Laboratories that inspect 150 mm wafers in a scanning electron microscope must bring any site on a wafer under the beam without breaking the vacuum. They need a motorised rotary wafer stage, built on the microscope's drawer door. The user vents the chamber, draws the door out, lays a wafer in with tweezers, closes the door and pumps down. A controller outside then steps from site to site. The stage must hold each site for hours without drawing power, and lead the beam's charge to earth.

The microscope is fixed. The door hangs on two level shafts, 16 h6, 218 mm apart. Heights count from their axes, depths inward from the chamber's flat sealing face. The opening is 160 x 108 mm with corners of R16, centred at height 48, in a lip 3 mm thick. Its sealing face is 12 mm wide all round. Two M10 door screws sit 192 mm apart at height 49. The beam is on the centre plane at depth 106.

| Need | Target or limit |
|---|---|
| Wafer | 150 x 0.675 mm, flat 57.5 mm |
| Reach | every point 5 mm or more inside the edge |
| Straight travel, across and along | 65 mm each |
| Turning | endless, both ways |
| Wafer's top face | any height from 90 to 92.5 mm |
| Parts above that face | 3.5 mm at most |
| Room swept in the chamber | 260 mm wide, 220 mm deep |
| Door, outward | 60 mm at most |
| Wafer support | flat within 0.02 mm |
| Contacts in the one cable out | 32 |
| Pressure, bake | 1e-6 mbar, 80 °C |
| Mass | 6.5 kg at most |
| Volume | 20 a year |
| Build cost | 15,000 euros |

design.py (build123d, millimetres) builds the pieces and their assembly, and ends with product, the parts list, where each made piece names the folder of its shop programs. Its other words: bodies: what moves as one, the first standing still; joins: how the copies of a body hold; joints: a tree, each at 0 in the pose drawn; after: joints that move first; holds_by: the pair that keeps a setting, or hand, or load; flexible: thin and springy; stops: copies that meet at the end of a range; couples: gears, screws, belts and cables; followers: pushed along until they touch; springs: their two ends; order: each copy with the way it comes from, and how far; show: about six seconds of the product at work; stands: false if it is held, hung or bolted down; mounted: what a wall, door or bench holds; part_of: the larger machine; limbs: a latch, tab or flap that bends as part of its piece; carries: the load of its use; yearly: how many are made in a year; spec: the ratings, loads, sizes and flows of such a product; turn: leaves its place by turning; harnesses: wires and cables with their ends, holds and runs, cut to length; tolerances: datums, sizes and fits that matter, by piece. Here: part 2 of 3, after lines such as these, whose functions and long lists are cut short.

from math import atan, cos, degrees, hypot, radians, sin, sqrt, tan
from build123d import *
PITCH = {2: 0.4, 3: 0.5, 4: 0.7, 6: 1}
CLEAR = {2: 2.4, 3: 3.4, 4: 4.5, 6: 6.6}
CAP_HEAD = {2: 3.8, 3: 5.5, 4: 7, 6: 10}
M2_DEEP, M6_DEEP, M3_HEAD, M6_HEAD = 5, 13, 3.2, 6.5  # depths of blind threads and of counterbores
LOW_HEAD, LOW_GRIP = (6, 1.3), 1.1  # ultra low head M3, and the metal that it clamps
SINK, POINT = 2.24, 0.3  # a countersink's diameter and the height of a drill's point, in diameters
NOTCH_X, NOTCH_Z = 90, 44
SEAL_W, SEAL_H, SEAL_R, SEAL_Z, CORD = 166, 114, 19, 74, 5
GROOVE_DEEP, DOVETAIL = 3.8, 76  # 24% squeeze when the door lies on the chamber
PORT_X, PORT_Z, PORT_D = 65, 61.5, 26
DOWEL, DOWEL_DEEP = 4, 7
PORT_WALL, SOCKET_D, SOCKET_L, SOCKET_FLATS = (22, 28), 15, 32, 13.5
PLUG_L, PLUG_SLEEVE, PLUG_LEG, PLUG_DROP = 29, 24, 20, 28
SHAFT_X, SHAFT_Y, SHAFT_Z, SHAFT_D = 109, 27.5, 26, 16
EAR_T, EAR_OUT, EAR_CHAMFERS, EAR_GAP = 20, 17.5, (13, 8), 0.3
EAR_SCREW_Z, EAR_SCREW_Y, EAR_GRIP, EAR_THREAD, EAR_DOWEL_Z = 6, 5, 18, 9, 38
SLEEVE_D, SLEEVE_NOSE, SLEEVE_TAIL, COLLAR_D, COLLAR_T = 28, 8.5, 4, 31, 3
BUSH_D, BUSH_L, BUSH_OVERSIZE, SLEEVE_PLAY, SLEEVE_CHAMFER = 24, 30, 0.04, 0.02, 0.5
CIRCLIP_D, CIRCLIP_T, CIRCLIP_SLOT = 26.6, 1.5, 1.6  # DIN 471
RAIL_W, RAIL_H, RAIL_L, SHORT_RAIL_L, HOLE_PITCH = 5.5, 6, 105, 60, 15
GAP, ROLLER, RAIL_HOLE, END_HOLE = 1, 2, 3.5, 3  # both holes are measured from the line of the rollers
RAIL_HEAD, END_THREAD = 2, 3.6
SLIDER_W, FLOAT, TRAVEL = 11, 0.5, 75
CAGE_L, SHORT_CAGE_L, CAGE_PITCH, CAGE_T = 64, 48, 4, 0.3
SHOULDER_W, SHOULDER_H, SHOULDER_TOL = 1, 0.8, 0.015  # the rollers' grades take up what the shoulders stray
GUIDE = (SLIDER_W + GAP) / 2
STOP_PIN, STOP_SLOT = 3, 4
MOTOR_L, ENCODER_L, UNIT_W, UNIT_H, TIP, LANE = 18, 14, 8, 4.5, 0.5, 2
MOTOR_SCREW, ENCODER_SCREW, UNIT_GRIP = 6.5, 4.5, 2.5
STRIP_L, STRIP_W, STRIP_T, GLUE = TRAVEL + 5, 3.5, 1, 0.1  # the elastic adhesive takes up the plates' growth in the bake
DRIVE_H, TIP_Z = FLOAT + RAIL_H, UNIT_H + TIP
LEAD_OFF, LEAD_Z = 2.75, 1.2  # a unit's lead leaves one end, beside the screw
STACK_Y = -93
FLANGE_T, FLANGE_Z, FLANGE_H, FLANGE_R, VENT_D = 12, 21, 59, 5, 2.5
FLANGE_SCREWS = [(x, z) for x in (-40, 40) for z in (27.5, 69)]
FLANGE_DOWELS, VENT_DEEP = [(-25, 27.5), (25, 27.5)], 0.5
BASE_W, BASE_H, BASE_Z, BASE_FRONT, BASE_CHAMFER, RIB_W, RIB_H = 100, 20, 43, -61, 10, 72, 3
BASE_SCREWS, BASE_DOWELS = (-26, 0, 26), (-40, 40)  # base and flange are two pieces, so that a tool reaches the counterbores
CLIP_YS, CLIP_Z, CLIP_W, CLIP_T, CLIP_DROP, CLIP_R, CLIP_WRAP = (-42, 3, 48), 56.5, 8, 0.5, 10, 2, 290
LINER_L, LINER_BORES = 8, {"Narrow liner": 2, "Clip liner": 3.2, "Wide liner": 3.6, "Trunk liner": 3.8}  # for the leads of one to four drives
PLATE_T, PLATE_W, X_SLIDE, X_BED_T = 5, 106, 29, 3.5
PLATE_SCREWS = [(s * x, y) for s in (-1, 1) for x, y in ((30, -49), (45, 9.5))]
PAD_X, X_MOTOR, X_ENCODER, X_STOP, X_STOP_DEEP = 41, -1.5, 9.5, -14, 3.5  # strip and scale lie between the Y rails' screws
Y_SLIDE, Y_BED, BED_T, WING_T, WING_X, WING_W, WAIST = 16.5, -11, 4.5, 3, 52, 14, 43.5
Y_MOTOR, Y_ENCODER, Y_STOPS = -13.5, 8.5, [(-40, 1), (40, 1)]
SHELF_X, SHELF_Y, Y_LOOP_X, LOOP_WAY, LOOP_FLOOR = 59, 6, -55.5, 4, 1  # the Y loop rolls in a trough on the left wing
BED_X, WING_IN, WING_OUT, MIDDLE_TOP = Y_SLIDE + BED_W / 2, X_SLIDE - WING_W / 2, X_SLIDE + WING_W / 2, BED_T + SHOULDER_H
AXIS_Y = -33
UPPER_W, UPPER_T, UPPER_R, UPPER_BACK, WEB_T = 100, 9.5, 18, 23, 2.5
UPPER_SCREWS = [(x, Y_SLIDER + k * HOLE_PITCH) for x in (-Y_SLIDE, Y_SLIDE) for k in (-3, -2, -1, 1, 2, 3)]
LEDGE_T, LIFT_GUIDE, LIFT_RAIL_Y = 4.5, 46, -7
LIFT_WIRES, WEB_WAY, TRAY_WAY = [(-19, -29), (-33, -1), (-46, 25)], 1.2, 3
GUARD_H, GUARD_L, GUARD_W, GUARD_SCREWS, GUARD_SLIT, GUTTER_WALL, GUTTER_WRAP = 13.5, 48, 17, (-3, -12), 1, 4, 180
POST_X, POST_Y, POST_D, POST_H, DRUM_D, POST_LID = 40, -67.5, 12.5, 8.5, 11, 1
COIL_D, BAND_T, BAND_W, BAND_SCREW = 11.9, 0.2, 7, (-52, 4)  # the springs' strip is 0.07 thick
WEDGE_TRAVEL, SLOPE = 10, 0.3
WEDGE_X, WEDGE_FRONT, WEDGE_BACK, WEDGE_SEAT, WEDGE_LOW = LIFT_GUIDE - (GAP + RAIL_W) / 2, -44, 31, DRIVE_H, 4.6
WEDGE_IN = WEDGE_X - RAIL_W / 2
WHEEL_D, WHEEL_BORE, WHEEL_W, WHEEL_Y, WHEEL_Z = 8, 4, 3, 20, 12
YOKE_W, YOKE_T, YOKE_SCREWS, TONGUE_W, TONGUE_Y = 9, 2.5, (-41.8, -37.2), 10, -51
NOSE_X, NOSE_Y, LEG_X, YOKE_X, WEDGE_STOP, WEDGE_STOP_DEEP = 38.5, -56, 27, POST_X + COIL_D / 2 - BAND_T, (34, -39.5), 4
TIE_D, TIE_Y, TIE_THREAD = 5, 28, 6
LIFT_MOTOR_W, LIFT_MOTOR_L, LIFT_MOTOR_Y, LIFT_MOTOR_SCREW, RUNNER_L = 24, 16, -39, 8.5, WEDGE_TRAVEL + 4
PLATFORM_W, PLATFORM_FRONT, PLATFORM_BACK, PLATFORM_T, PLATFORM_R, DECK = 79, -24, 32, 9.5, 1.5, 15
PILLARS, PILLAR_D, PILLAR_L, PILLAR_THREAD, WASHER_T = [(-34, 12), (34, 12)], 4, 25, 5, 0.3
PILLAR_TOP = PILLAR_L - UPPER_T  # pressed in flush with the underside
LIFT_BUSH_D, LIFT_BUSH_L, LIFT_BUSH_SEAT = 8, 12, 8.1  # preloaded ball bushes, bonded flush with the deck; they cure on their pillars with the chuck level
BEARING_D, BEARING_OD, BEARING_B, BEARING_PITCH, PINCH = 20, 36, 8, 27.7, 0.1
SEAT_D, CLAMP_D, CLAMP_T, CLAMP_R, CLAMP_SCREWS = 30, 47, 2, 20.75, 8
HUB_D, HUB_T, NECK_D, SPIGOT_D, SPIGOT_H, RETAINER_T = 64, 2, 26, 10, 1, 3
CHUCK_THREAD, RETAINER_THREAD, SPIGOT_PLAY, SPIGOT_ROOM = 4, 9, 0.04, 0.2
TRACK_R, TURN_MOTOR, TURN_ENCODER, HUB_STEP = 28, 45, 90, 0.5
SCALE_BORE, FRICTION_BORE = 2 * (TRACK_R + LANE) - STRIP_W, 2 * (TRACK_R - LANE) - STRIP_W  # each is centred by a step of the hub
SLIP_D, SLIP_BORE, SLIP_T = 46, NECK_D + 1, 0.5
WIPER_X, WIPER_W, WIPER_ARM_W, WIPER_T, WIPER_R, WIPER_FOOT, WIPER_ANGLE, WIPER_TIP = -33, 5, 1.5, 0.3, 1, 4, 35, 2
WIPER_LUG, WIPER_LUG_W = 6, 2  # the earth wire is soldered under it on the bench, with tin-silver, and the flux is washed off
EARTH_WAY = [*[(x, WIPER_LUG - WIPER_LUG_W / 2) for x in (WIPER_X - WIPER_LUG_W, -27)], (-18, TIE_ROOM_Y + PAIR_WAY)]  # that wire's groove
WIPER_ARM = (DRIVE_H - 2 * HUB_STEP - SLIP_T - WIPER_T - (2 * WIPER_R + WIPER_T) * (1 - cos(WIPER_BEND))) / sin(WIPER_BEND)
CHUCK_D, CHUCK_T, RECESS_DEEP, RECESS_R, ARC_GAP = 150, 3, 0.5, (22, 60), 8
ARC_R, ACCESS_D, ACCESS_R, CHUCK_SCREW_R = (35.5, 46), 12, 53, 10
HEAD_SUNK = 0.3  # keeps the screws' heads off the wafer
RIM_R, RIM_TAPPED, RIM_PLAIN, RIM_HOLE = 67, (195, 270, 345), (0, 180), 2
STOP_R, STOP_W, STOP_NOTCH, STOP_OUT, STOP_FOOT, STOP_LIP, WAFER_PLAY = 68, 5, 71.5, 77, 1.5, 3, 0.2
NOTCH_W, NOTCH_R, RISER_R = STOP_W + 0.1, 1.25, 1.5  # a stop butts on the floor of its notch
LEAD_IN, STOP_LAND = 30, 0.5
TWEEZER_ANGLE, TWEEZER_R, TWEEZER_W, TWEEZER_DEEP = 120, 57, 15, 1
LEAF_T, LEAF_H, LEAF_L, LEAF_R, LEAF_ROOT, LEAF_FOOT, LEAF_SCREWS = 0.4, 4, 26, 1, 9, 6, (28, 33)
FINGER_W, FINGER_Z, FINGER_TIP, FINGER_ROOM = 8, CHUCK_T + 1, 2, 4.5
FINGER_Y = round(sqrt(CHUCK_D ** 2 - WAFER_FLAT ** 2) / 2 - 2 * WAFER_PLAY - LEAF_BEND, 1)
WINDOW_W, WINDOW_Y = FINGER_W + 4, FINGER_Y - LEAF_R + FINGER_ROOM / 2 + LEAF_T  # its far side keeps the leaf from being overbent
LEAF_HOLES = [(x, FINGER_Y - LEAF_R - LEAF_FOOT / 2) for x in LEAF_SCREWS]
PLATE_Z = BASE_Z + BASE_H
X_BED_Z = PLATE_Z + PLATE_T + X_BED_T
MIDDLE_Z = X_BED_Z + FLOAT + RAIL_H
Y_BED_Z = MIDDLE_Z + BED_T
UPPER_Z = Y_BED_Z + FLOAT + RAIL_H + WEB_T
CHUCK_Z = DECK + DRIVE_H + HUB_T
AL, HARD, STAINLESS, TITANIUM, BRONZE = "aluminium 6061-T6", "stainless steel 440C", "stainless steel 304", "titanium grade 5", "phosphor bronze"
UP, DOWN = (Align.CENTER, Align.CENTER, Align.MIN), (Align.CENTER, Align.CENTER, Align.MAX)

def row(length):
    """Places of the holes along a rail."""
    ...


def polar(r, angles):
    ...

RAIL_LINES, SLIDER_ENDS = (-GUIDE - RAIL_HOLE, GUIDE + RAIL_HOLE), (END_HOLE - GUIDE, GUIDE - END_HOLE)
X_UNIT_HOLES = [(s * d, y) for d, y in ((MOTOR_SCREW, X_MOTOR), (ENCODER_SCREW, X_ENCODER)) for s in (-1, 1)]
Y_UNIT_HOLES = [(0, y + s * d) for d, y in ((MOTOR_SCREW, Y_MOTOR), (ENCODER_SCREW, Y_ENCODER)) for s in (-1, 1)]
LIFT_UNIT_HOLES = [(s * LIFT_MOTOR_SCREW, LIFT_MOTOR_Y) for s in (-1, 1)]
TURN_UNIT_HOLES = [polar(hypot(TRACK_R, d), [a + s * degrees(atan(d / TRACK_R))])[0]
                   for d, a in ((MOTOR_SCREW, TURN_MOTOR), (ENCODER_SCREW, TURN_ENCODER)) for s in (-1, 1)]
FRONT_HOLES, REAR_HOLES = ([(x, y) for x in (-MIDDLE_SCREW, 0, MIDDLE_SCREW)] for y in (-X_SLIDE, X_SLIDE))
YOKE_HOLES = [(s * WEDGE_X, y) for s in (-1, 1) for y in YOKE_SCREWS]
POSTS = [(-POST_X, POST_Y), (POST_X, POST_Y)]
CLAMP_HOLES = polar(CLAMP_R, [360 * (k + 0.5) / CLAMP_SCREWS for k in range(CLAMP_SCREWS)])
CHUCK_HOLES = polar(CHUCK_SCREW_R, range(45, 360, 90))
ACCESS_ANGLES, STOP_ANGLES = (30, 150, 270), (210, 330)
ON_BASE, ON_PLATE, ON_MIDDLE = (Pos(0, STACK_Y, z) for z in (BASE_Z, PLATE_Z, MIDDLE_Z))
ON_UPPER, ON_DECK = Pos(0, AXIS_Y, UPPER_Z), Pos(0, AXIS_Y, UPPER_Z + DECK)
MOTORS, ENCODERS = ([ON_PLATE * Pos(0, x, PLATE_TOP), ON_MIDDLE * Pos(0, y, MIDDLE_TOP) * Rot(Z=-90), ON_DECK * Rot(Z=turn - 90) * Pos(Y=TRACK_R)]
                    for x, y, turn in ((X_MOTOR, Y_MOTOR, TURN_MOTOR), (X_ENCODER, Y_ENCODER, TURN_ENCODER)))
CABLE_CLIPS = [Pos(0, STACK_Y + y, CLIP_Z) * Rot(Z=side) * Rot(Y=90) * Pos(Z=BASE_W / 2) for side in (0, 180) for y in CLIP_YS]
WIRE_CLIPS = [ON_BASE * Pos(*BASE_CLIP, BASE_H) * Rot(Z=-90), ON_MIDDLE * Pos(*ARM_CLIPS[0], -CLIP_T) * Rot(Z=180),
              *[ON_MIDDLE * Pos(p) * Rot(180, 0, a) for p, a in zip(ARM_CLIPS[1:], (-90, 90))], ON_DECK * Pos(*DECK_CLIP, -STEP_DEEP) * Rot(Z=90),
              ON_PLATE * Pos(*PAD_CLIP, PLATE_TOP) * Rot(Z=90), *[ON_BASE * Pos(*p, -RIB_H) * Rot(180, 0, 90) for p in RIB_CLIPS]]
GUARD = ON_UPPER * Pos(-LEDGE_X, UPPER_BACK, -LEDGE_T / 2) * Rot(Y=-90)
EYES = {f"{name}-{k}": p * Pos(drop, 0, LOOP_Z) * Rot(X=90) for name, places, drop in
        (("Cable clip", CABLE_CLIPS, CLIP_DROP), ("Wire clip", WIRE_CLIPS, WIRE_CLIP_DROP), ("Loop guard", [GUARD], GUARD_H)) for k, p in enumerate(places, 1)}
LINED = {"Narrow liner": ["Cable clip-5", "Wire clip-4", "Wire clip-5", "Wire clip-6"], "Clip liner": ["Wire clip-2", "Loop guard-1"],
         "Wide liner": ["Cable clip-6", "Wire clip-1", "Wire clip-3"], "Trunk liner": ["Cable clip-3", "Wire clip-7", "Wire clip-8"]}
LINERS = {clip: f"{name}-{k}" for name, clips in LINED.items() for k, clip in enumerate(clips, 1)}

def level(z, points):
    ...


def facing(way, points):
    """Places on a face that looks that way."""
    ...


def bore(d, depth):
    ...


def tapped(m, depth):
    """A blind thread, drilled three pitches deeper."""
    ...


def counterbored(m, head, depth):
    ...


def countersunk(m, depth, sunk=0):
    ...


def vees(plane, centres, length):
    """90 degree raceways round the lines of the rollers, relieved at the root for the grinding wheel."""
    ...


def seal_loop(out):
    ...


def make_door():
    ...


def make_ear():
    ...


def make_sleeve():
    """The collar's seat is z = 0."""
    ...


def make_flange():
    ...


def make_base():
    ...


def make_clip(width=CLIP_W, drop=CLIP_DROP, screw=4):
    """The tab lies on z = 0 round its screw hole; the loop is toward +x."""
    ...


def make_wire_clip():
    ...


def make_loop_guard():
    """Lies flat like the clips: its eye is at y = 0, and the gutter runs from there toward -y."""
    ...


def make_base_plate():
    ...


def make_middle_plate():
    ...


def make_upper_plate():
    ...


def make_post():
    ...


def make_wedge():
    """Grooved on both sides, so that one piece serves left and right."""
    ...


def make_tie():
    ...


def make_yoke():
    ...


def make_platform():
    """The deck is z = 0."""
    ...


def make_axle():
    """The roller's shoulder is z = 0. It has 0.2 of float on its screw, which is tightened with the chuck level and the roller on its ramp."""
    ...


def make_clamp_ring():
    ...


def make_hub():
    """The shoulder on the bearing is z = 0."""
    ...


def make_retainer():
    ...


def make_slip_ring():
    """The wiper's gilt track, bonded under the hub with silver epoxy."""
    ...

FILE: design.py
def make_wiper():
    """A gilt leaf that presses up on the slip ring with about 0.7 N and leads the beam's charge to the earth wire."""
    with BuildPart() as wiper:
        with BuildSketch(Plane.XZ):
            with BuildLine():
                foot = Line((-WIPER_FOOT, WIPER_T / 2), (WIPER_FOOT, WIPER_T / 2))
                heel = JernArc(foot @ 1, foot % 1, WIPER_R + WIPER_T / 2, WIPER_ANGLE)
                arm = PolarLine(heel @ 1, WIPER_ARM, WIPER_ANGLE)
                toe = JernArc(arm @ 1, arm % 1, WIPER_R + WIPER_T / 2, -WIPER_ANGLE)
                PolarLine(toe @ 1, WIPER_TIP, 0)
            trace(line_width=WIPER_T)
        extrude(amount=WIPER_ARM_W / 2, both=True)
        with Locations((-WIPER_T, 0)):
            Box(2 * (WIPER_FOOT - WIPER_T), WIPER_W, WIPER_T, align=UP)
        Box(WIPER_LUG_W, WIPER_LUG, WIPER_T, align=(Align.CENTER, Align.MIN, Align.MIN))
        Hole(CLEAR[2] / 2)
    return wiper.part


def make_chuck():
    with BuildPart() as chuck:
        Cylinder(CHUCK_D / 2, CHUCK_T, align=UP)
        with BuildSketch(Plane.XY.offset(CHUCK_T)):  # recess between the lands
            for r, mode in zip((RECESS_R[1], ARC_R[1], ARC_R[0]), (Mode.ADD, Mode.SUBTRACT, Mode.ADD)):
                Circle(r, mode=mode)
            with PolarLocations(sum(ARC_R) / 2, 3, ACCESS_ANGLES[0]):
                Rectangle(ARC_R[1] - RECESS_R[0], ARC_GAP)
            Circle(RECESS_R[0], mode=Mode.SUBTRACT)
        extrude(amount=-RECESS_DEEP, mode=Mode.SUBTRACT)
        with BuildSketch(Plane.XY.offset(CHUCK_T)), PolarLocations(CHUCK_D / 2, 1, TWEEZER_ANGLE):  # way for the tweezers' blade
            RectangleRounded(CHUCK_D - 2 * TWEEZER_R, TWEEZER_W, 3.5)
        extrude(amount=-TWEEZER_DEEP, mode=Mode.SUBTRACT)
        with BuildSketch():  # notches for the wafer stops, and the window of the wafer clip
            with Locations(*[Rot(Z=a) * Pos(X=CHUCK_D / 2) for a in STOP_ANGLES]):
                RectangleRounded(CHUCK_D - 2 * STOP_NOTCH, NOTCH_W, NOTCH_R)
            with Locations((0, WINDOW_Y)):
                RectangleRounded(WINDOW_W, FINGER_ROOM, NOTCH_R)
        extrude(amount=CHUCK_T, mode=Mode.SUBTRACT)
        Cylinder(SPIGOT_D / 2, SPIGOT_H + SPIGOT_ROOM, align=UP, mode=Mode.SUBTRACT)
        with Locations(*polar(ACCESS_R, ACCESS_ANGLES)):
            Hole(ACCESS_D / 2)
        with Locations((0, 0), *polar(RIM_R, RIM_TAPPED + RIM_PLAIN), *polar(STOP_R, STOP_ANGLES), *LEAF_HOLES):
            Hole(RIM_HOLE / 2)
        with level(CHUCK_T, CHUCK_HOLES):
            countersunk(3, CHUCK_T, HEAD_SUNK)
    return chuck.part


def stop_profile():
    """Radius from the stop's screw, and height from the chuck's underside."""
    riser, lip, out, top = STOP_NOTCH - STOP_R, CHUCK_D / 2 + WAFER_PLAY - STOP_R, STOP_OUT - STOP_R, CHUCK_T + STOP_LIP
    return [(-3, -STOP_FOOT), (out, -STOP_FOOT), (out, top), (lip + (STOP_LIP - STOP_LAND) * tan(radians(LEAD_IN)), top),
            (lip, CHUCK_T + STOP_LAND), (lip, CHUCK_T - 0.3), (riser, CHUCK_T - 0.3), (riser, 0), (-3, 0)]


def make_wafer_stop():
    with BuildPart() as stop:
        with BuildSketch(Plane.XZ):
            Polygon(*stop_profile(), align=None)
        extrude(amount=STOP_W / 2, both=True)
        fillet(stop.edges().filter_by(Axis.Z).group_by(Axis.X)[1], RISER_R)
        bore(CLEAR[2], STOP_FOOT)
    return stop.part


def make_wafer_clip():
    """Lies flat: y is the height over the chuck's underside, and z points to the wafer."""
    edge = -LEAF_R - LEAF_T
    with BuildPart() as clip:
        with BuildSketch():
            with Locations((-FINGER_W / 2, edge - LEAF_H)):
                Rectangle(FINGER_W / 2 + LEAF_L + LEAF_ROOT, LEAF_H, align=Align.MIN)
                Rectangle(FINGER_W, FINGER_Z - edge + LEAF_H, align=Align.MIN)
        extrude(amount=LEAF_T)
        for x, width, y, angle, leg in ((-FINGER_W / 2, FINGER_W, FINGER_Z, -LEAD_IN, FINGER_TIP), (LEAF_L, LEAF_ROOT, edge, 90, LEAF_FOOT)):
            with BuildSketch(Plane.YZ.offset(x)):  # lead-in and foot
                with BuildLine():
                    bend = JernArc((y, LEAF_T / 2), (1, 0), LEAF_R + LEAF_T / 2, angle)
                    PolarLine(bend @ 1, leg, angle)
                trace(line_width=LEAF_T)
            extrude(amount=width, dir=(1, 0, 0))
        with facing((0, 1, 0), [(x, 0, FINGER_Y + LEAF_T - y) for x, y in LEAF_HOLES]):
            bore(CLEAR[2], LEAF_T)
    return clip.part


# Bought parts; ball bushes and rollers are drawn as plain rings, drives and connectors by their outsides

def hex_socket(z, flats, depth):
    with BuildSketch(Plane.XY.offset(z)) as hexagon:
        RegularPolygon(flats / 2, 6, major_radius=False)
    extrude(hexagon.sketch, -depth, mode=Mode.SUBTRACT)


def make_cap_screw(m, length):
    with BuildPart() as screw:
        Cylinder(CAP_HEAD[m] / 2, m, align=UP)
        Cylinder(m / 2, length, align=DOWN)
        hex_socket(m, {2: 1.5, 3: 2.5, 4: 3, 6: 5}[m], 0.55 * m)
    return screw.part


def make_flat_screw(m, length):
    with BuildPart() as screw:
        Cone(m / 2, SINK * m / 2, (SINK - 1) * m / 2, align=DOWN)
        Cylinder(m / 2, length, align=DOWN)
        hex_socket(0, {2: 1.3, 3: 2, 4: 2.5}[m], 0.44 * m)
    return screw.part


def make_low_screw():
    with BuildPart() as screw:
        Cylinder(LOW_HEAD[0] / 2, LOW_HEAD[1], align=UP)
        Cylinder(1.5, 6, align=DOWN)
        hex_socket(LOW_HEAD[1], 2, 1.5)
    return screw.part


def make_button_screw():
    with BuildPart() as screw:
        Cylinder(3.8, 2.2, align=UP)
        fillet(screw.edges().sort_by(Axis.Z)[-1], 1.85)
        Cylinder(2, 6, align=DOWN)
        hex_socket(2.2, 2.5, 1.3)
    return screw.part


def make_pillar():
    with BuildPart() as pillar:
        Cylinder(PILLAR_D / 2, PILLAR_L, align=DOWN)
        chamfer(pillar.edges().filter_by(GeomType.CIRCLE), 0.2)
        tapped(2, PILLAR_THREAD)
    return pillar.part


def make_pin(d, length):
    with BuildPart() as pin:
        Cylinder(d / 2, length, align=UP)
        chamfer(pin.edges().filter_by(GeomType.CIRCLE), d / 10)
    return pin.part


def make_ring(outer, inner, height):
    with BuildPart() as ring:
        Cylinder(outer / 2, height, align=UP)
        Hole(inner / 2)
    return ring.part


def make_strip(length, width, thickness):
    with BuildPart() as strip:
        Box(length, width, thickness, align=UP)
    return strip.part


def make_circlip():
    with BuildPart() as clip:
        with BuildSketch():
            with Locations((0, 0.6)):
                Circle(CIRCLIP_D / 2 + 2.6)
            with Locations((0, -CIRCLIP_D / 2)):
                Rectangle(12, 8)
            Circle(CIRCLIP_D / 2, mode=Mode.SUBTRACT)
            Rectangle(4.2, CIRCLIP_D, align=(Align.CENTER, Align.MAX), mode=Mode.SUBTRACT)
            with Locations((-4, -15.4), (4, -15.4)):
                Circle(1, mode=Mode.SUBTRACT)
        extrude(amount=CIRCLIP_T)
    return clip.part


def make_door_seal():
    """Stretched round the groove's undercut wall, which holds it when the door is open."""
    with BuildPart() as seal:
        with BuildSketch(mode=Mode.PRIVATE) as loop:
            RectangleRounded(*seal_loop(0))
        path = loop.wire()
        with BuildSketch(path ^ 0):
            Circle(CORD / 2)
        sweep(path=path)
    return seal.part


def make_rail(length):
    """The rollers run along the x axis, half the rail's height up."""
    with BuildPart() as rail:
        with Locations((0, (GAP + RAIL_W) / 2)):
            Box(length, RAIL_W, RAIL_H, align=UP)
        vees(Plane.YZ, [(0, RAIL_H / 2)], length)
        with level(RAIL_H, [(x, RAIL_HOLE) for x in row(length)]):
            counterbored(2, RAIL_HEAD, RAIL_H)
        for s in (-1, 1):
            with facing((s, 0, 0), [(s * length / 2, END_HOLE, RAIL_H / 2)]):
                tapped(2, END_THREAD)
    return rail.part


def make_slider():
    """z = 0 is the bed, over which it floats."""
    with BuildPart() as slider:
        with Locations((0, 0, FLOAT)):
            Box(RAIL_L, SLIDER_W, RAIL_H, align=UP)
        vees(Plane.YZ, [(y, RAIL_H / 2) for y in (-GUIDE, GUIDE)], RAIL_L)
        with level(FLOAT + RAIL_H, [(x, 0) for x in row(RAIL_L)]):
            bore(3, RAIL_H)
        for s in (-1, 1):
            with facing((s, 0, 0), [(s * RAIL_L / 2, y, RAIL_H / 2) for y in SLIDER_ENDS]):
                tapped(2, END_THREAD)
    return slider.part


def make_cage(length, lines):
    """One row of crossed rollers, or a U that passes under its slider and keeps two rows in step; its anti-creep pinion is left out"""
    with BuildPart() as cage:
        if len(lines) == 2:
            Box(length, lines[1] - lines[0] + CAGE_T, CAGE_T)
        for y in lines:
            with Locations((0, y, CAGE_T / 2)):
                Box(length, CAGE_T, RAIL_H - 1, align=UP)
            with Locations(*[Pos(CAGE_PITCH * (k + 0.5) - length / 2, y, RAIL_H / 2) * Rot(X=45 + 90 * k) for k in range(length // CAGE_PITCH)]):
                Cylinder(ROLLER / 2, ROLLER - 0.1)
    return cage.part


def make_drive_unit(length, width, screws, tip=None, window=None):
    with BuildPart() as unit:
        Box(length, width, UNIT_H, align=UP)
        with level(UNIT_H, screws):
            counterbored(2, UNIT_H - UNIT_GRIP, UNIT_H)
        if tip:
            with level(UNIT_H, [tip]):
                Cylinder(1, TIP, align=UP)
        if window:
            with level(UNIT_H, [window]):
                Box(3, 3, 0.3, align=DOWN, mode=Mode.SUBTRACT)
    return unit.part


def make_bearing_ring(inner):
    """The row of crossed rollers is drawn as one ridge on the inner ring"""
    p, h, c = BEARING_PITCH / 2, 2.1, BEARING_B / 2
    race = [(p - 0.25, 0), (p - 0.25, c - h), (p, c - h), (p + h, c), (p, c + h), (p - 0.25, c + h), (p - 0.25, BEARING_B)]
    if not inner:
        race = [(p + 0.25, 0), (p + 0.25, c - h), (p + 0.25 + h, c), (p + 0.25, c + h), (p + 0.25, BEARING_B)]
    seat = (BEARING_D if inner else BEARING_OD) / 2
    with BuildPart() as ring:
        with BuildSketch(Plane.XZ):
            Polygon((seat, 0), *race, (seat, BEARING_B), align=None)
        revolve(axis=Axis.Z)
        chamfer(ring.edges().filter_by(GeomType.CIRCLE).group_by(SortBy.RADIUS)[0 if inner else -1], 0.4)
    return ring.part


def make_coil():
    with BuildPart() as coil:
        Cylinder(COIL_D / 2, BAND_W)
        Hole(DRUM_D / 2 + 0.03)
    return coil.part


def make_band():
    """The drawn-out end of a constant-force spring, from its coil along y to its screw."""
    reach = BAND_SCREW[0] - POST_Y
    with BuildPart() as band:
        with BuildSketch(Plane.YZ):
            Rectangle(reach + 3, BAND_W, align=(Align.MIN, Align.CENTER))
            with Locations((reach, 0)):
                Circle(CLEAR[2] / 2, mode=Mode.SUBTRACT)
        extrude(amount=BAND_T / 2, both=True)
    return band.part


def make_socket():
    """The flange's seat is z = 0, the air side is below."""
    with BuildPart() as socket:
        Cylinder(SOCKET_D / 2, SOCKET_L)
        Box(SOCKET_D, SOCKET_FLATS, SOCKET_L, mode=Mode.INTERSECT)
        Cylinder(11, 3, align=DOWN)
        with BuildSketch():
            Circle(10)
            Circle(8, mode=Mode.SUBTRACT)
        extrude(amount=-1.15, mode=Mode.SUBTRACT)
        for way in (-1, 1):
            with facing((0, 0, way), [(0, 0, way * SOCKET_L / 2)]):
                bore(12, 12)
        with Locations((0, 0, 10)):  # groove for the plug's latch
            bore(12.8, 1.5)
    return socket.part


def make_socket_nut():
    with BuildPart() as nut:
        with BuildSketch():
            RegularPolygon(8.5, 6, major_radius=False)
            Circle(SOCKET_D / 2, mode=Mode.SUBTRACT)
        extrude(amount=2.7)
    return nut.part


def make_plug():
    """Push-pull elbow plug: z = 0 lies on the socket, and the cable leaves toward -y."""
    with BuildPart() as plug:
        Cylinder(7.5, PLUG_SLEEVE, align=UP)
        with Locations(*[(0, 0, z) for z in range(8, PLUG_SLEEVE, 2)]):  # ribs of the release sleeve
            bore(16, 0.5)
            Cylinder(7.1, 0.5, align=DOWN)
        with PolarLocations(7.5, 14):
            Box(1, 0.5, PLUG_SLEEVE, align=UP, mode=Mode.SUBTRACT)
        with Locations((0, 0, PLUG_L)):
            Cylinder(8, PLUG_L - PLUG_SLEEVE, align=DOWN)
        fillet(plug.edges().sort_by(Axis.Z)[-1], 2.5)
        with BuildSketch(Plane.XY.offset(PLUG_LEG)):
            Polygon((0, 0), (6.75, 0), (6.75, -15), (5.5, -15), (5.5, -16.5), (6.75, -16.5), (6.75, 2.5 - PLUG_DROP), (5.5, -PLUG_DROP), (0, -PLUG_DROP), align=None)
        revolve(axis=Axis((0, 0, PLUG_LEG), (0, 1, 0)))
        Cylinder(5.98, 11.5, align=DOWN)
        with Locations((0, 0, -6)):  # latch
            Cone(5.98, 6.35, 1.4, align=DOWN)
    return plug.part


def make_o_ring():
    with BuildPart() as ring:
        Torus(8.75, 0.75)
    return ring.part


if __name__ == "__main__":
    FRONT, BACK, FLIP = Rot(X=90), Rot(X=-90), Rot(X=180)
    sides = (Rot(), Rot(Z=180))
    outward = [side * Rot(Y=90) for side in sides]

    def on(place, z, points):
        return [place * Pos(x, y, z) for x, y in points]

    def rail_screws(guides, length):
        return [p for g in guides for p in on(g, RAIL_H - RAIL_HEAD, [(x, RAIL_HOLE) for x in row(length)])]

    def end_screws(places, length, lines):
        return [p * Pos(0, y, RAIL_H / 2) * o * Pos(Z=length / 2) for p in places for y in lines for o in outward]

    ears = [Pos(0, SHAFT_Y, SHAFT_Z) * side * Pos(X=SHAFT_X) for side in sides]
    sleeves = [Pos(s * SHAFT_X, SHAFT_Y - EAR_T / 2, SHAFT_Z) * FRONT for s in (1, -1)]
    port = Pos(PORT_X, PORT_WALL[1], PORT_Z) * FRONT
    x_bed, y_bed = (Pos(0, STACK_Y, z) for z in (X_BED_Z, Y_BED_Z))
    x_pad, y_pad = x_bed * Pos(Z=SHOULDER_H), y_bed * Pos(Z=SHOULDER_H)
    middle, upper, deck, chuck = ON_MIDDLE, ON_UPPER, ON_DECK, ON_UPPER * Pos(Z=CHUCK_Z)
    along_y, shift = Rot(Z=-90), Pos(Y=TRAVEL / 2)
    x_slides = [x_bed * Pos(Y=y) for y in (-X_SLIDE, X_SLIDE)]
    y_slides = [y_bed * Pos(x, Y_BED) * along_y for x in (-Y_SLIDE, Y_SLIDE)]
    x_guides, y_guides = ([s * side * Pos(Y=GUIDE) for s in slides for side in sides] for slides in (x_slides, y_slides))
    lift_guides = [upper * Pos(Y=LIFT_RAIL_Y) * along_y * side * Pos(Y=LIFT_GUIDE) for side in sides]
    sliders = x_slides + [shift * s for s in y_slides]
    axles = [upper * Pos(0, y, WHEEL_Z) * o for o in outward for y in (-WHEEL_Y, WHEEL_Y)]
    bands = [upper * Pos(s * (YOKE_X + BAND_T / 2), POST_Y, BAND_SCREW[1]) for s in (-1, 1)]
    stops = [chuck * Rot(Z=a) * Pos(X=STOP_R) for a in STOP_ANGLES]
    race, tie = deck * Pos(Z=PINCH - BEARING_B), upper * Pos(0, TIE_Y, RAIL_H / 2)
    wire_clip_screws = [p * (FLIP if k == 2 else Pos(Z=CLIP_T)) for k, p in enumerate(WIRE_CLIPS, 1)]  # the Y loop's clip curls up beside the arm

    ear, sleeve, clip, post, wedge, stop = make_ear(), make_sleeve(), make_clip(), make_post(), make_wedge(), make_wafer_stop()
    rail, short_rail, slider = make_rail(RAIL_L), make_rail(SHORT_RAIL_L), make_slider()
    cage, short_cage = make_cage(CAGE_L, (-GUIDE, GUIDE)), make_cage(SHORT_CAGE_L, (0,))
    bush, lift_bush, wheel = make_ring(BUSH_D + BUSH_OVERSIZE, SHAFT_D + 0.04, BUSH_L), make_ring(LIFT_BUSH_D, PILLAR_D, LIFT_BUSH_L), make_ring(WHEEL_D, WHEEL_BORE, WHEEL_W)
    motor = make_drive_unit(MOTOR_L, UNIT_W, [(-MOTOR_SCREW, 0), (MOTOR_SCREW, 0)], tip=(0, -LANE))
    encoder = make_drive_unit(ENCODER_L, UNIT_W, [(-ENCODER_SCREW, 0), (ENCODER_SCREW, 0)], window=(0, LANE))
    lift_motor = make_drive_unit(LIFT_MOTOR_W, LIFT_MOTOR_L, [(x, 0) for x, _ in LIFT_UNIT_HOLES], tip=(-LANE, 0), window=(LANE, 0))
    strip, circlip, coil, band, pillar = make_strip(STRIP_L, STRIP_W, STRIP_T), make_circlip(), make_coil(), make_band(), make_pillar()
    m2x3, m2x4, m2x5, m2x6, m2x8, m2x10 = (make_cap_screw(2, length) for length in (3, 4, 5, 6, 8, 10))
    m3x8, m4x25, m6x16 = (make_cap_screw(*s) for s in ((3, 8), (4, 25), (6, 16)))
    flat2x6, flat3x6, flat3x8, flat3x16, flat4x10 = (make_flat_screw(*s) for s in ((2, 6), (3, 6), (3, 8), (3, 16), (4, 10)))
    button, low, dowel, washer = make_button_screw(), make_low_screw(), make_pin(DOWEL, 12), make_ring(5, 2.2, WASHER_T)
    axle, wire_clip = make_axle(), make_wire_clip()
    narrow_liner, liner, wide_liner, trunk_liner = (make_ring(2 * CLIP_R, d, LINER_L) for d in LINER_BORES.values())

    assembly = Compound(children=[
        Location() * make_door(),  # Door-1
        Pos(0, GROOVE_DEEP - CORD / 2, SEAL_Z) * FRONT * make_door_seal(),  # Door seal-1
        *[p * ear for p in ears],  # Ear
        *[p * Pos(NOTCH_X - SHAFT_X - DOWEL_DEEP, 0, EAR_DOWEL_Z - SHAFT_Z) * Rot(Y=90) * dowel for p in ears],  # Dowel
        *[Pos(x, DOWEL_DEEP, z) * FRONT * dowel for x, z in FLANGE_DOWELS],  # Dowel
        *[p * Pos(NOTCH_X - SHAFT_X + EAR_GRIP, y, EAR_SCREW_Z - SHAFT_Z) * Rot(Y=90) * m4x25 for p in ears for y in (-EAR_SCREW_Y, EAR_SCREW_Y)],  # Ear screw
        *[p * sleeve for p in sleeves],  # Sleeve
        *[p * Pos(Z=-EAR_T - SLEEVE_TAIL) * bush for p in sleeves],  # Drawer bush
        *[p * Pos(Z=-EAR_T - CIRCLIP_T) * circlip for p in sleeves],  # Circlip
        port * make_socket(),  # Socket-1
        port * Pos(Z=-0.575) * make_o_ring(),  # Socket seal-1
        port * Pos(Z=PORT_WALL[1] - PORT_WALL[0]) * make_socket_nut(),  # Socket nut-1
        port * Pos(Z=SOCKET_L / 2) * make_plug(),  # Elbow plug-1
        Location() * make_flange(),  # Flange-1
        *[Pos(x, M6_HEAD - FLANGE_T, z) * FRONT * m6x16 for x, z in FLANGE_SCREWS],  # Flange screw
        Pos(0, STACK_Y, BASE_Z) * make_base(),  # Base-1
        *[Pos(x, -M6_HEAD, BASE_Z + BASE_H / 2) * BACK * m6x16 for x in BASE_SCREWS],  # Base screw

        *[Pos(x, -FLANGE_T - DOWEL_DEEP, BASE_Z + BASE_H / 2) * BACK * dowel for x in BASE_DOWELS],  # Dowel
        *[p * clip for p in CABLE_CLIPS],  # Cable clip
        *[p * Pos(Z=CLIP_T) * button for p in CABLE_CLIPS],  # Clip screw
        *[p * wire_clip for p in WIRE_CLIPS],  # Wire clip
        *[p * m2x3 for p in wire_clip_screws],  # Wire clip screw
        GUARD * make_loop_guard(),  # Loop guard-1
        *[GUARD * Pos(0, y, CLIP_T) * m2x3 for y in GUARD_SCREWS],  # Guard screw
        *[EYES[c] * Pos(Z=-LINER_L / 2) * narrow_liner for c in LINED["Narrow liner"]],  # Narrow liner
        *[EYES[c] * Pos(Z=-LINER_L / 2) * liner for c in LINED["Clip liner"]],  # Clip liner
        *[EYES[c] * Pos(Z=-LINER_L / 2) * wide_liner for c in LINED["Wide liner"]],  # Wide liner
        *[EYES[c] * Pos(Z=-LINER_L / 2) * trunk_liner for c in LINED["Trunk liner"]],  # Trunk liner
        Pos(0, STACK_Y, PLATE_Z) * make_base_plate(),  # Base plate-1
        *[p * m3x8 for p in on(x_bed, -X_BED_T - M3_HEAD, PLATE_SCREWS)],  # Plate screw
        *[p * rail for p in x_guides + y_guides],  # Rail
        *[p * short_rail for p in lift_guides],  # Short rail
        *[p * m2x8 for p in rail_screws(x_guides + y_guides, RAIL_L) + rail_screws(lift_guides, SHORT_RAIL_L)],  # Rail screw
        *[p * slider for p in sliders],  # Slider
        *[p * cage for p in x_slides + [Pos(Y=TRAVEL / 4) * s for s in y_slides]],  # Cage
        *[Pos(Y=-WEDGE_TRAVEL / 4) * p * short_cage for p in lift_guides],  # Short cage
        *[p * m2x3 for p in end_screws(x_guides + y_guides, RAIL_L, [END_HOLE]) + end_screws(lift_guides, SHORT_RAIL_L, [END_HOLE])],  # Rail end screw
        *[p * m2x3 for p in end_screws(sliders, RAIL_L, SLIDER_ENDS)],  # Slider end screw
        *[p * motor for p in MOTORS],  # Piezo motor
        *[p * encoder for p in ENCODERS],  # Encoder
        upper * Pos(Y=LIFT_MOTOR_Y) * lift_motor,  # Lift motor-1
        *[p * m2x6 for place, holes in ((x_pad, X_UNIT_HOLES), (y_pad, Y_UNIT_HOLES), (deck, TURN_UNIT_HOLES)) for p in on(place, UNIT_GRIP, holes)],  # Drive screw
        *[p * m2x5 for p in on(upper, UNIT_GRIP, LIFT_UNIT_HOLES)],  # Lift motor screw
        *[p * Pos(0, -LANE, TIP_Z) * strip for p in (MOTORS[0], shift * MOTORS[1])],  # Friction strip
        *[p * Pos(0, LANE, TIP_Z) * strip for p in (ENCODERS[0], shift * ENCODERS[1])],  # Scale
        middle * make_middle_plate(),  # Middle plate-1
        *[p * flat3x8 for p in on(middle, WING_T, FRONT_HOLES[::2]) + on(middle, BED_T, FRONT_HOLES[1:2])],  # Middle screw
        y_pad * Pos(0, X_STOP, -14) * make_pin(STOP_PIN, 14),  # X stop pin-1
        *[p * make_pin(STOP_PIN, 6) for p in on(middle, 0, Y_STOPS)],  # Y stop pin
        upper * make_upper_plate(),  # Upper plate-1
        *[p * low for p in on(middle, LOW_GRIP, REAR_HOLES) + on(upper, LOW_GRIP - WEB_T, UPPER_SCREWS)],  # Slider screw
        *[p * post for p in on(upper, 0, POSTS)],  # Post
        *[p * flat3x16 for p in on(upper, POST_H, POSTS)],  # Post screw
        *[p * coil for p in on(upper, BAND_SCREW[1], POSTS)],  # Spring coil
        *[p * band for p in bands],  # Spring band
        *[upper * Pos(0, *BAND_SCREW) * o * Pos(Z=YOKE_X + BAND_T) * m2x4 for o in outward[::-1]],  # Band screw
        *[upper * Pos(X=s * WEDGE_X) * wedge for s in (-1, 1)],  # Wedge
        upper * make_yoke(),  # Yoke-1
        *[p * m2x8 for p in on(upper, WEDGE_SEAT + YOKE_T, YOKE_HOLES)],  # Yoke screw
        tie * outward[0] * make_tie(),  # Tie-1
        *[tie * o * Pos(Z=WEDGE_IN + RAIL_W) * m2x10 for o in outward],  # Tie screw
        upper * Pos(*WEDGE_STOP, 0.5 - WEDGE_STOP_DEEP) * make_pin(STOP_PIN, 10),  # Wedge stop pin-1
        upper * Pos(0, LIFT_MOTOR_Y - WEDGE_TRAVEL / 2, TIP_Z) * along_y * make_strip(RUNNER_L, UNIT_W, DRIVE_H - TIP_Z),  # Lift runner-1
        deck * make_platform(),  # Platform-1
        *[p * Pos(Z=WEDGE_X - WHEEL_W / 2) * axle for p in axles],  # Axle
        *[p * Pos(Z=WEDGE_X - WHEEL_W / 2) * wheel for p in axles],  # Roller
        *[p * Pos(Z=WEDGE_X + WHEEL_W / 2) * washer for p in axles],  # Axle washer
        *[p * Pos(Z=WEDGE_X + WHEEL_W / 2 + WASHER_T) * m2x10 for p in axles],  # Axle screw
        *[p * lift_bush for p in on(deck, -LIFT_BUSH_L, PILLARS)],  # Lift bush
        *[p * pillar for p in on(upper, PILLAR_TOP, PILLARS)],  # Pillar
        *[p * washer for p in on(upper, PILLAR_TOP, PILLARS)],  # Keeper washer
        *[p * m2x4 for p in on(upper, PILLAR_TOP + WASHER_T, PILLARS)],  # Keeper screw
        race * make_bearing_ring(False),  # Bearing outer ring-1
        race * make_bearing_ring(True),  # Bearing inner ring-1
        deck * Pos(Z=PINCH) * make_clamp_ring(),  # Clamp ring-1
        *[p * flat2x6 for p in on(deck, PINCH + CLAMP_T, CLAMP_HOLES)],  # Clamp screw
        deck * Pos(Z=PINCH) * make_hub(),  # Hub-1
        race * Pos(Z=-RETAINER_T) * FLIP * make_retainer(),  # Retainer-1
        race * Pos(Z=-RETAINER_T) * FLIP * flat4x10,  # Retainer screw-1
        deck * Pos(Z=TIP_Z) * make_ring(FRICTION_BORE + 2 * STRIP_W, FRICTION_BORE, DRIVE_H - TIP_Z - HUB_STEP),  # Friction ring-1
        deck * Pos(Z=TIP_Z) * make_ring(SCALE_BORE + 2 * STRIP_W, SCALE_BORE, DRIVE_H - TIP_Z),  # Scale ring-1
        deck * Pos(Z=DRIVE_H - 2 * HUB_STEP - SLIP_T) * make_slip_ring(),  # Slip ring-1
        deck * Pos(X=WIPER_X) * make_wiper(),  # Wiper-1
        deck * Pos(WIPER_X, 0, WIPER_T) * m2x4,  # Wiper screw-1
        chuck * make_chuck(),  # Chuck-1
        *[p * flat3x6 for p in on(chuck, CHUCK_T - HEAD_SUNK, CHUCK_HOLES)],  # Chuck screw
        *[p * stop for p in stops],  # Wafer stop
        *[p * Pos(Z=-STOP_FOOT) * FLIP * m2x4 for p in stops],  # Stop screw
        chuck * Pos(Y=FINGER_Y + LEAF_T) * FRONT * make_wafer_clip(),  # Wafer clip-1
        *[p * FLIP * m2x3 for p in on(chuck, -LEAF_T, LEAF_HOLES)],  # Wafer clip screw
    ])


def copies(name, first, last=None):
    """Name-1 to Name-first, or Name-first to Name-last."""
    return [f"{name}-{k}" for k in (range(first, last + 1) if last else range(1, first + 1))]


def made(name, material, finish):
    return {"folder": name.lower().replace(" ", "_"), "material": material, "finish": finish}


def bought(name, material, finish, grams, **more):
    return {"bought": name, "material": material, "finish": finish, "grams": grams, **more}


def put(names, way=(0, 0, 1), travel=30):
    return {"put": [names] if isinstance(names, str) else names, "from": list(way), "travel": travel}


def first(name):
    return {"put": [name]}


PX, NX, PY, NY, PZ, NZ = (1, 0, 0), (-1, 0, 0), (0, 1, 0), (0, -1, 0), (0, 0, 1), (0, 0, -1)


def slide_steps(axis, way):
    """The two slides of an axis (0 or 1): rails against their shoulders, then cages and sliders from one end, then the end screws."""
    other = [-v for v in way]
    rail_ends, slider_ends = (copies(name, 8 * axis + 1, 8 * axis + 8) for name in ("Rail end screw", "Slider end screw"))
    return [put(copies("Rail", 4 * axis + 1, 4 * axis + 4)), put(copies("Rail screw", 28 * axis + 1, 28 * axis + 28)),
            put(copies("Cage", 2 * axis + 1, 2 * axis + 2), way, 130), put(copies("Slider", 2 * axis + 1, 2 * axis + 2), way, 150),
            put([rail_ends[k] for k in (0, 3, 4, 7)] + slider_ends[::2], way, 8), put([rail_ends[k] for k in (1, 2, 5, 6)] + slider_ends[1::2], other, 8),
            put(f"Piezo motor-{axis + 1}"), put(f"Encoder-{axis + 1}"), put(copies("Drive screw", 4 * axis + 1, 4 * axis + 4))]


def liner_step(clip):
    return put(LINERS[clip], Plane(EYES[clip]).z_dir, LINER_L)


def clip_steps(way, *numbers):
    clips = [f"Wire clip-{k}" for k in numbers]
    return [put(clips, way), put([f"Wire clip screw-{k}" for k in numbers], way), *[liner_step(c) for c in clips]]


def threads(m, holes, way, depth, male=False):
    return [{"male": male, "d": m, "pitch": PITCH[m], "from": list(p), "to": list(Vector(p) + Vector(way) * depth)} for p in holes]


def end_threads(length, lines):
    return [t for s in (-1, 1) for t in threads(2, [(s * length / 2, y, RAIL_H / 2) for y in lines], (-s, 0, 0), END_THREAD)]


def guide_seats(seat, datum, *faces):
    """The faces that set a guide's preload are cut in one set-up and gauged from the first of them."""
    return {"general": "ISO 2768-mK", "datums": [seat, datum], "features": [{"at": p, "place": SHOULDER_TOL} for p in faces]}


def lead(unit, place, length):
    """The lead that a motor or an encoder is bought with."""
    return {"on": unit, "by": "lead", "at": list((place * Pos(-length / 2, LEAD_OFF, LEAD_Z)).position), "out": list(-Plane(place).x_dir), "after": unit}


def clipped(clip, after=None):
    eye = Plane(EYES[clip])
    return {"by": LINERS[clip], "at": list(eye.origin), "along": list(eye.z_dir), "after": after or STACK_BUILT}


def beaded(plate, place, along, after):
    """A bead of low-outgassing epoxy over leads that do not move, where no clip has room."""
    return {"by": "glue", "on": plate, "at": list(place.position), "along": list(along), "after": after}


def braided(*via):
    return {"via": via, "cover": "grey braid"}


def twisted(*via):
    return {"via": via, "cover": "twisted", "dressed": True}


SOLID = {"Ear screw": "ISO4762 M4x25", "Lift motor screw": "ISO4762 M2x5", "Middle screw": "ISO10642 M3x8", "Post screw": "ISO10642 M3x16",
         "Retainer screw": "ISO10642 M4x10", "Keeper washer": "ISO7089 M2", "Axle washer": "ISO7089 M2",
         "Y stop pin": "ISO2338 3x6", "Wedge stop pin": "ISO2338 3x10"}
# Screws in blind holes in the vacuum are vented, and so are all others of their size, so that no solid twin can get into such a hole
VENTED = {"Flange screw": "ISO4762 M6x16", "Base screw": "ISO4762 M6x16", "Clip screw": "ISO7380 M4x6", "Plate screw": "ISO4762 M3x8",
          "Rail screw": "ISO4762 M2x8", "Rail end screw": "ISO4762 M2x3", "Slider end screw": "ISO4762 M2x3", "Wire clip screw": "ISO4762 M2x3",
          "Drive screw": "ISO4762 M2x6", "Clamp screw": "ISO10642 M2x6", "Wiper screw": "ISO4762 M2x4", "Chuck screw": "ISO10642 M3x6",
          "Tie screw": "ISO4762 M2x10", "Axle screw": "ISO4762 M2x10", "Keeper screw": "ISO4762 M2x4", "Dowel": "ISO2338 4x12",
          "Yoke screw": "ISO4762 M2x8", "Band screw": "ISO4762 M2x4", "Stop screw": "ISO4762 M2x4", "Wafer clip screw": "ISO4762 M2x3",
          "Guard screw": "ISO4762 M2x3"}
STANDARD = {**SOLID, **{name: size + " vented" for name, size in VENTED.items()}}
VACUUM = "stainless, demagnetised, PFPE vacuum grease"
RAILS, GRADED = "stainless, demagnetised, width ground to +-0.003", "rollers graded from 1.985 to 2.015 in steps of 0.001"
BEARING = f"crossed roller bearing 20 x 36 x 8, split outer ring, 3.1 kN, {VACUUM}"
SPRING = "constant-force spring 0.6 N, 7 wide"
DECK_Z = UPPER_Z + DECK
SLIDES = {"x": {"type": "slide", "on": "frame", "at": [0, STACK_Y, MIDDLE_Z], "axis": PX, "range": [-TRAVEL / 2, TRAVEL / 2]},
          "y": {"type": "slide", "on": "x table", "at": [0, STACK_Y, UPPER_Z], "axis": PY, "range": [-TRAVEL, 0]},
          "wedge": {"type": "slide", "on": "y table", "at": [0, AXIS_Y, UPPER_Z], "axis": PY, "range": [0, WEDGE_TRAVEL]}}

# Each unit's lead runs unbroken to the elbow plug: it is laid with its drive, before the next piece covers it.
# When the stack stands, the leads are drawn through a PEEK braid and the clips, the clips are crimped, and the plug is soldered on.
# Contacts: 1 to 8 the motors; 9 and 10 the screens; 11 to 14 the 5 V pairs, two encoders on each; 15 to 30 their signals; 31 the wiper; 32 spare
DRIVES = ("X", "Y", "lift", "turn")
WIRE, ENCODER_CABLE, ENCODER_CABLE_D = "AWG36 PTFE flex", "6xAWG38 screened PTFE flex cable", 1.1  # a thin-walled micro cable; its screen earths the table
SIGNALS = {"sin+": "green", "sin-": "yellow", "cos+": "blue", "cos-": "red"}
STACK_BUILT = "Keeper screw-1"
LIFT_RUN, EARTH_RUN = ((Vector(way[-1]) - way[-2]).normalized() for way in (LIFT_WIRES, EARTH_WAY))
X_LOOP_L, Y_LOOP_L, LIFT_LOOP_L = 92, 85, 34
HARNESS = {
    "name": "Stage", "after": "Piezo motor-1",
    "ends": {
        "plug": {"on": "Socket-1", "drawn": "Elbow plug-1", "by": "push-pull 32", "at": [PORT_X, PORT_WALL[1] - SOCKET_L / 2 - PLUG_LEG, PORT_Z - PLUG_DROP],
                 "out": NZ, "fitted_in_place": True, "after": "Elbow plug-1", "amps": 1.5, "mm2": 0.09},
        **{f"{axis} motor": lead(f"Piezo motor-{k + 1}", MOTORS[k], MOTOR_L) for k, axis in enumerate(("X", "Y", "turn"))},
        **{f"{axis} encoder": lead(f"Encoder-{k + 1}", ENCODERS[k], ENCODER_L) for k, axis in enumerate(("X", "Y", "turn"))},
        "lift motor": lead("Lift motor-1", ON_UPPER * Pos(Y=LIFT_MOTOR_Y), LIFT_MOTOR_W),
        "wiper": {"on": "Wiper-1", "by": "solder", "at": [WIPER_X, AXIS_Y + EARTH_WAY[0][1], DECK_Z - WIPER_T], "out": PX, "after": "Wiper-1"},
    },
    "holds": {
        "right rear": clipped("Cable clip-3"), "rib right": clipped("Wire clip-8"), "rib left": clipped("Wire clip-7"),
        "left rear": clipped("Cable clip-6"), "left middle": clipped("Cable clip-5"), "pad": clipped("Wire clip-6", LINERS["Wire clip-6"]),
        "base": clipped("Wire clip-1"), "arm end": clipped("Wire clip-3"), "arm root": clipped("Wire clip-4", LINERS["Wire clip-4"]),
        "shelf": clipped("Wire clip-2"), "guard": clipped("Loop guard-1"), "deck": clipped("Wire clip-5", "Wiper screw-1"),
        "channel": beaded("Middle plate-1", ON_MIDDLE * Pos(LEAD_OFF, 38, MIDDLE_TOP + 1), PY, "Drive screw-5"),
        "web": beaded("Upper plate-1", ON_UPPER * Pos(*LIFT_WIRES[0], 1 - WEB_WAY) * Pos(LIFT_RUN * 11), LIFT_RUN, "Lift motor screw-1"),
        "tray": beaded("Upper plate-1", ON_UPPER * Pos(*LIFT_WIRES[1], 1 - TRAY_WAY) * Pos(LIFT_RUN * 20), LIFT_RUN, "Lift motor screw-1"),
        "deck edge": beaded("Platform-1", ON_DECK * Pos(0, PLATFORM_BACK + 0.7, -1.5), PX, "Wiper screw-1"),
        "deck groove": beaded("Platform-1", ON_DECK * Pos(*EARTH_WAY[1], -1) * Pos(EARTH_RUN * 15), EARTH_RUN, "Wiper screw-1"),
    },
    "runs": [
        # Trunk: slack to draw the plug, then across under the base and up its left side
        braided("plug", 55, (62, -17, 25), (55, -30, 40), "right rear", 42, (50, -61, 40), "rib right", 56.5, "rib left",
                42, (-50, -61, 40), "left rear", 60, (-55, -29, 56), (-53, -44, 66), "base"),
        # The X loop lies slanted behind the slides, the Y loop stands between trough and gutter, and a free bow follows the lift
        braided("base", X_LOOP_L, (-14, -48, 65), (0, -36, 70), (-14, -23, 76), "arm end", 36, (-54, -31, 77), "shelf",
                Y_LOOP_L, (Y_LOOP_X, -66, 92), (Y_LOOP_X, -48, 103), "guard"),
        ["guard", LIFT_LOOP_L, (-49, 2, 104), "deck"],
        # X drive
        ["rib left", 41, (-50, -74, 40), "left middle", 58, (-55, -106, 56), (-55, -100, 69), "pad", 31, "X encoder"],
        twisted("pad", 28, "X motor"),
        # Y drive
        ["arm end", 38, (-51, -33, 75.5), "arm root", 52, (-14, -40, 76), (0, -43, 82), "channel", 22.6, "Y encoder"],
        twisted("channel", 43, (LEAD_OFF, -69, 84.2), (LEAD_OFF, -76, 82.5), (LEAD_OFF, -93, 82.5), "Y motor"),
        # Lift
        ["guard", 46, (-55, 3, 97), (-48, -4, 89.5), "tray", 40.5, (-38, -24, 89.5), (-32, -36, 91.5), "web", 23, "lift motor"],
        # Turntable
        ["deck", 24, "turn encoder"],
        twisted("deck", 30.5, "deck edge", 18, (9, 0.5, 107), "turn motor"),
        {"via": ["deck", 25, (-20, 0, 105.5), (-18, -7, 105.5), "deck groove", 20, (-27, -28, 105.7), "wiper"], "dressed": True},
    ],
    "wires": [*[[f"{axis} {net}", f"{axis} motor.{net}", f"plug.{2 * k + pin}", f"{WIRE} {colour}", 0.05]
                for k, axis in enumerate(DRIVES) for pin, net, colour in ((1, "drive", "red"), (2, "return", "black"))],
              ["sample earth", "wiper.1", "plug.31", f"{WIRE} green", 0.001]],
    "cables": [{"kind": ENCODER_CABLE, "d": ENCODER_CABLE_D, "from": "lift motor" if axis == "lift" else f"{axis} encoder", "to": "plug",
                "cores": [["screen", "screen", str(9 + k // 2), "screen", 0],
                          ["+5V", "+5V", str(11 + k // 2), "brown", 0.02], ["0V", "0V", str(13 + k // 2), "white", 0.02],
                          *[[f"{axis} {net}", net, str(15 + 4 * k + n), colour, 0.005] for n, (net, colour) in enumerate(SIGNALS.items())]]}
               for k, axis in enumerate(DRIVES)],
}
# Each cage rolls at half the speed of its slider
CAGES = [(f"Cage-{k}", f"Slider-{k}", axis) for k, axis in enumerate("xxyy", 1)] + [("Short cage-1", "Wedge-2", "wedge"), ("Short cage-2", "Wedge-1", "wedge")]

product = {
    "name": "6-inch rotary wafer stage",
    "yearly": 20,
    "part_of": "scanning electron microscope",
    "stands": False,
    "mounted": copies("Drawer bush", 2),
    "pieces": {
        **{name: made(name, AL, "aluminium") for name in ("Door", "Ear", "Flange", "Base", "Base plate", "Middle plate", "Upper plate", "Yoke", "Tie",
                                                          "Platform", "Chuck", "Wafer stop")},
        **{name: made(name, STAINLESS, "stainless steel") for name in ("Sleeve", "Cable clip", "Wire clip", "Loop guard", "Post", "Axle", "Clamp ring", "Retainer")},
        "Wedge": made("Wedge", HARD, "ground steel"),
        "Hub": made("Hub", TITANIUM, "titanium"),
        "Slip ring": made("Slip ring", BRONZE, "gold"),
        "Wiper": {**made("Wiper", BRONZE, "gold"), "flexible": True},
        "Wafer clip": {**made("Wafer clip", BRONZE, "bronze"), "flexible": True},
        **{name: {"bought": size, "material": "stainless steel", "finish": "stainless steel"} for name, size in STANDARD.items()},
        "Slider screw": bought("ultra low head socket screw M3 x 6", "stainless steel", "stainless steel", 0.6, threads=threads(3, [(0, 0, 0)], NZ, 6, male=True)),
        "X stop pin": bought("hardened dowel pin 3 m6 x 14, stainless, ISO 8734", HARD, "ground steel", 0.8),
        "Door seal": bought("O-ring 160 x 5 FKM, 60 Shore A", "rubber FKM", "#6b6a62 rubber", 19),  # soft, so that the air alone seats the door
        "Socket seal": {"bought": "ORING 16x1.5", "material": "rubber FKM"},
        **{name: bought(f"PTFE sleeving {2 * CLIP_R} x {d}, {LINER_L} long", "PTFE", "white plastic", 0.1) for name, d in LINER_BORES.items()},
        "Drawer bush": bought("compact linear ball bush 16 x 24 x 30, 890 N", "bearing steel", "ground steel", 28),
        "Circlip": bought("shaft circlip DIN 471 28 x 1.5, groove 26.6 x 1.6", "spring steel", "blackened steel", 2.7, flexible=True),
        "Socket": bought("vacuum-tight push-pull coupler M15x1, 32 contacts, 250 V", "stainless steel", "stainless steel", 35,
                         threads=[{"male": True, "d": SOCKET_D, "pitch": 1, "from": [0, 0, 16], "to": [0, 0, 1]}]),
        "Socket nut": bought("panel nut M15x1", "stainless steel", "stainless steel", 2,
                             threads=[{"male": False, "d": SOCKET_D, "pitch": 1, "from": [0, 0, 0], "to": [0, 0, 2.7]}]),
        "Elbow plug": bought("push-pull elbow plug, 32 solder contacts, 250 V, PEEK insert, cable collet 4", "stainless steel", "stainless steel", 40),
        "Rail": bought(f"crossed roller guide rail 2 x 105, {RAILS}", HARD, "ground steel", 24, threads=end_threads(RAIL_L, [END_HOLE])),
        "Short rail": bought(f"crossed roller guide rail 2 x 60, {RAILS}", HARD, "ground steel", 13, threads=end_threads(SHORT_RAIL_L, [END_HOLE])),
        "Slider": bought(f"crossed roller centre rail 2 x 105, {RAILS}", HARD, "ground steel", 50,
                         threads=end_threads(RAIL_L, SLIDER_ENDS) + threads(3, [(x, 0, DRIVE_H) for x in row(RAIL_L)], NZ, RAIL_H)),
        "Cage": bought(f"double anti-creep crossed roller cage 2 x 64, 32 {GRADED}, {VACUUM}", HARD, "ground steel", 4.5),
        "Short cage": bought(f"crossed roller cage 2 x 48, 12 {GRADED}, {VACUUM}", HARD, "ground steel", 1.4),
        "Piezo motor": bought("stick-slip piezo motor 100 V 0.4 W, 4 N, sprung tip, vacuum grade, 1 m leads", "stainless steel", "stainless steel", 4),
        "Lift motor": bought("stick-slip piezo motor with encoder 100 V 0.4 W, 4 N, sprung tip, vacuum grade, 1 m leads", "stainless steel", "stainless steel", 10),
        "Encoder": bought("optical encoder head 5 V 0.1 W, vacuum grade, 1 m screened lead", "stainless steel", "stainless steel", 2),
        "Friction strip": bought("alumina friction strip 80 x 3.5 x 1", "ceramic Al2O3", "white ceramic", 1.1),
        "Friction ring": bought("alumina friction ring 55.5 x 48.5 x 1", "ceramic Al2O3", "white ceramic", 2.2),
        "Lift runner": bought("alumina runner with scale 14 x 8 x 1.5", "ceramic Al2O3", "white ceramic", 0.7),
        "Scale": bought("glass scale 80 x 3.5 x 1", "glass", "chrome", 0.7),
        "Scale ring": bought("glass scale ring 63.5 x 56.5 x 1.5", "glass", "chrome", 2.5),
        # Coil and band are one spring, whose coil turns loosely on its post; it is drawn standing
        "Spring coil": bought(SPRING, "stainless spring steel 301", "stainless steel", 0.8),
        "Spring band": bought(SPRING, "stainless spring steel 301", "stainless steel", 0.2, flexible=True),
        "Roller": bought(f"ball bearing MR84 4 x 8 x 3, {VACUUM}", HARD, "ground steel", 0.6),  # its inner ring is clamped and its outer one turns
        "Lift bush": bought(f"ball guide bush 4 x 8 x 12, preloaded on its shaft, {VACUUM}", HARD, "ground steel", 2),
        "Pillar": bought("hardened linear shaft 4 h6 x 25, one end tapped M2", HARD, "ground steel", 2.3, threads=threads(2, [(0, 0, 0)], NZ, PILLAR_THREAD)),
        "Bearing outer ring": bought(BEARING, HARD, "ground steel", 23.6),
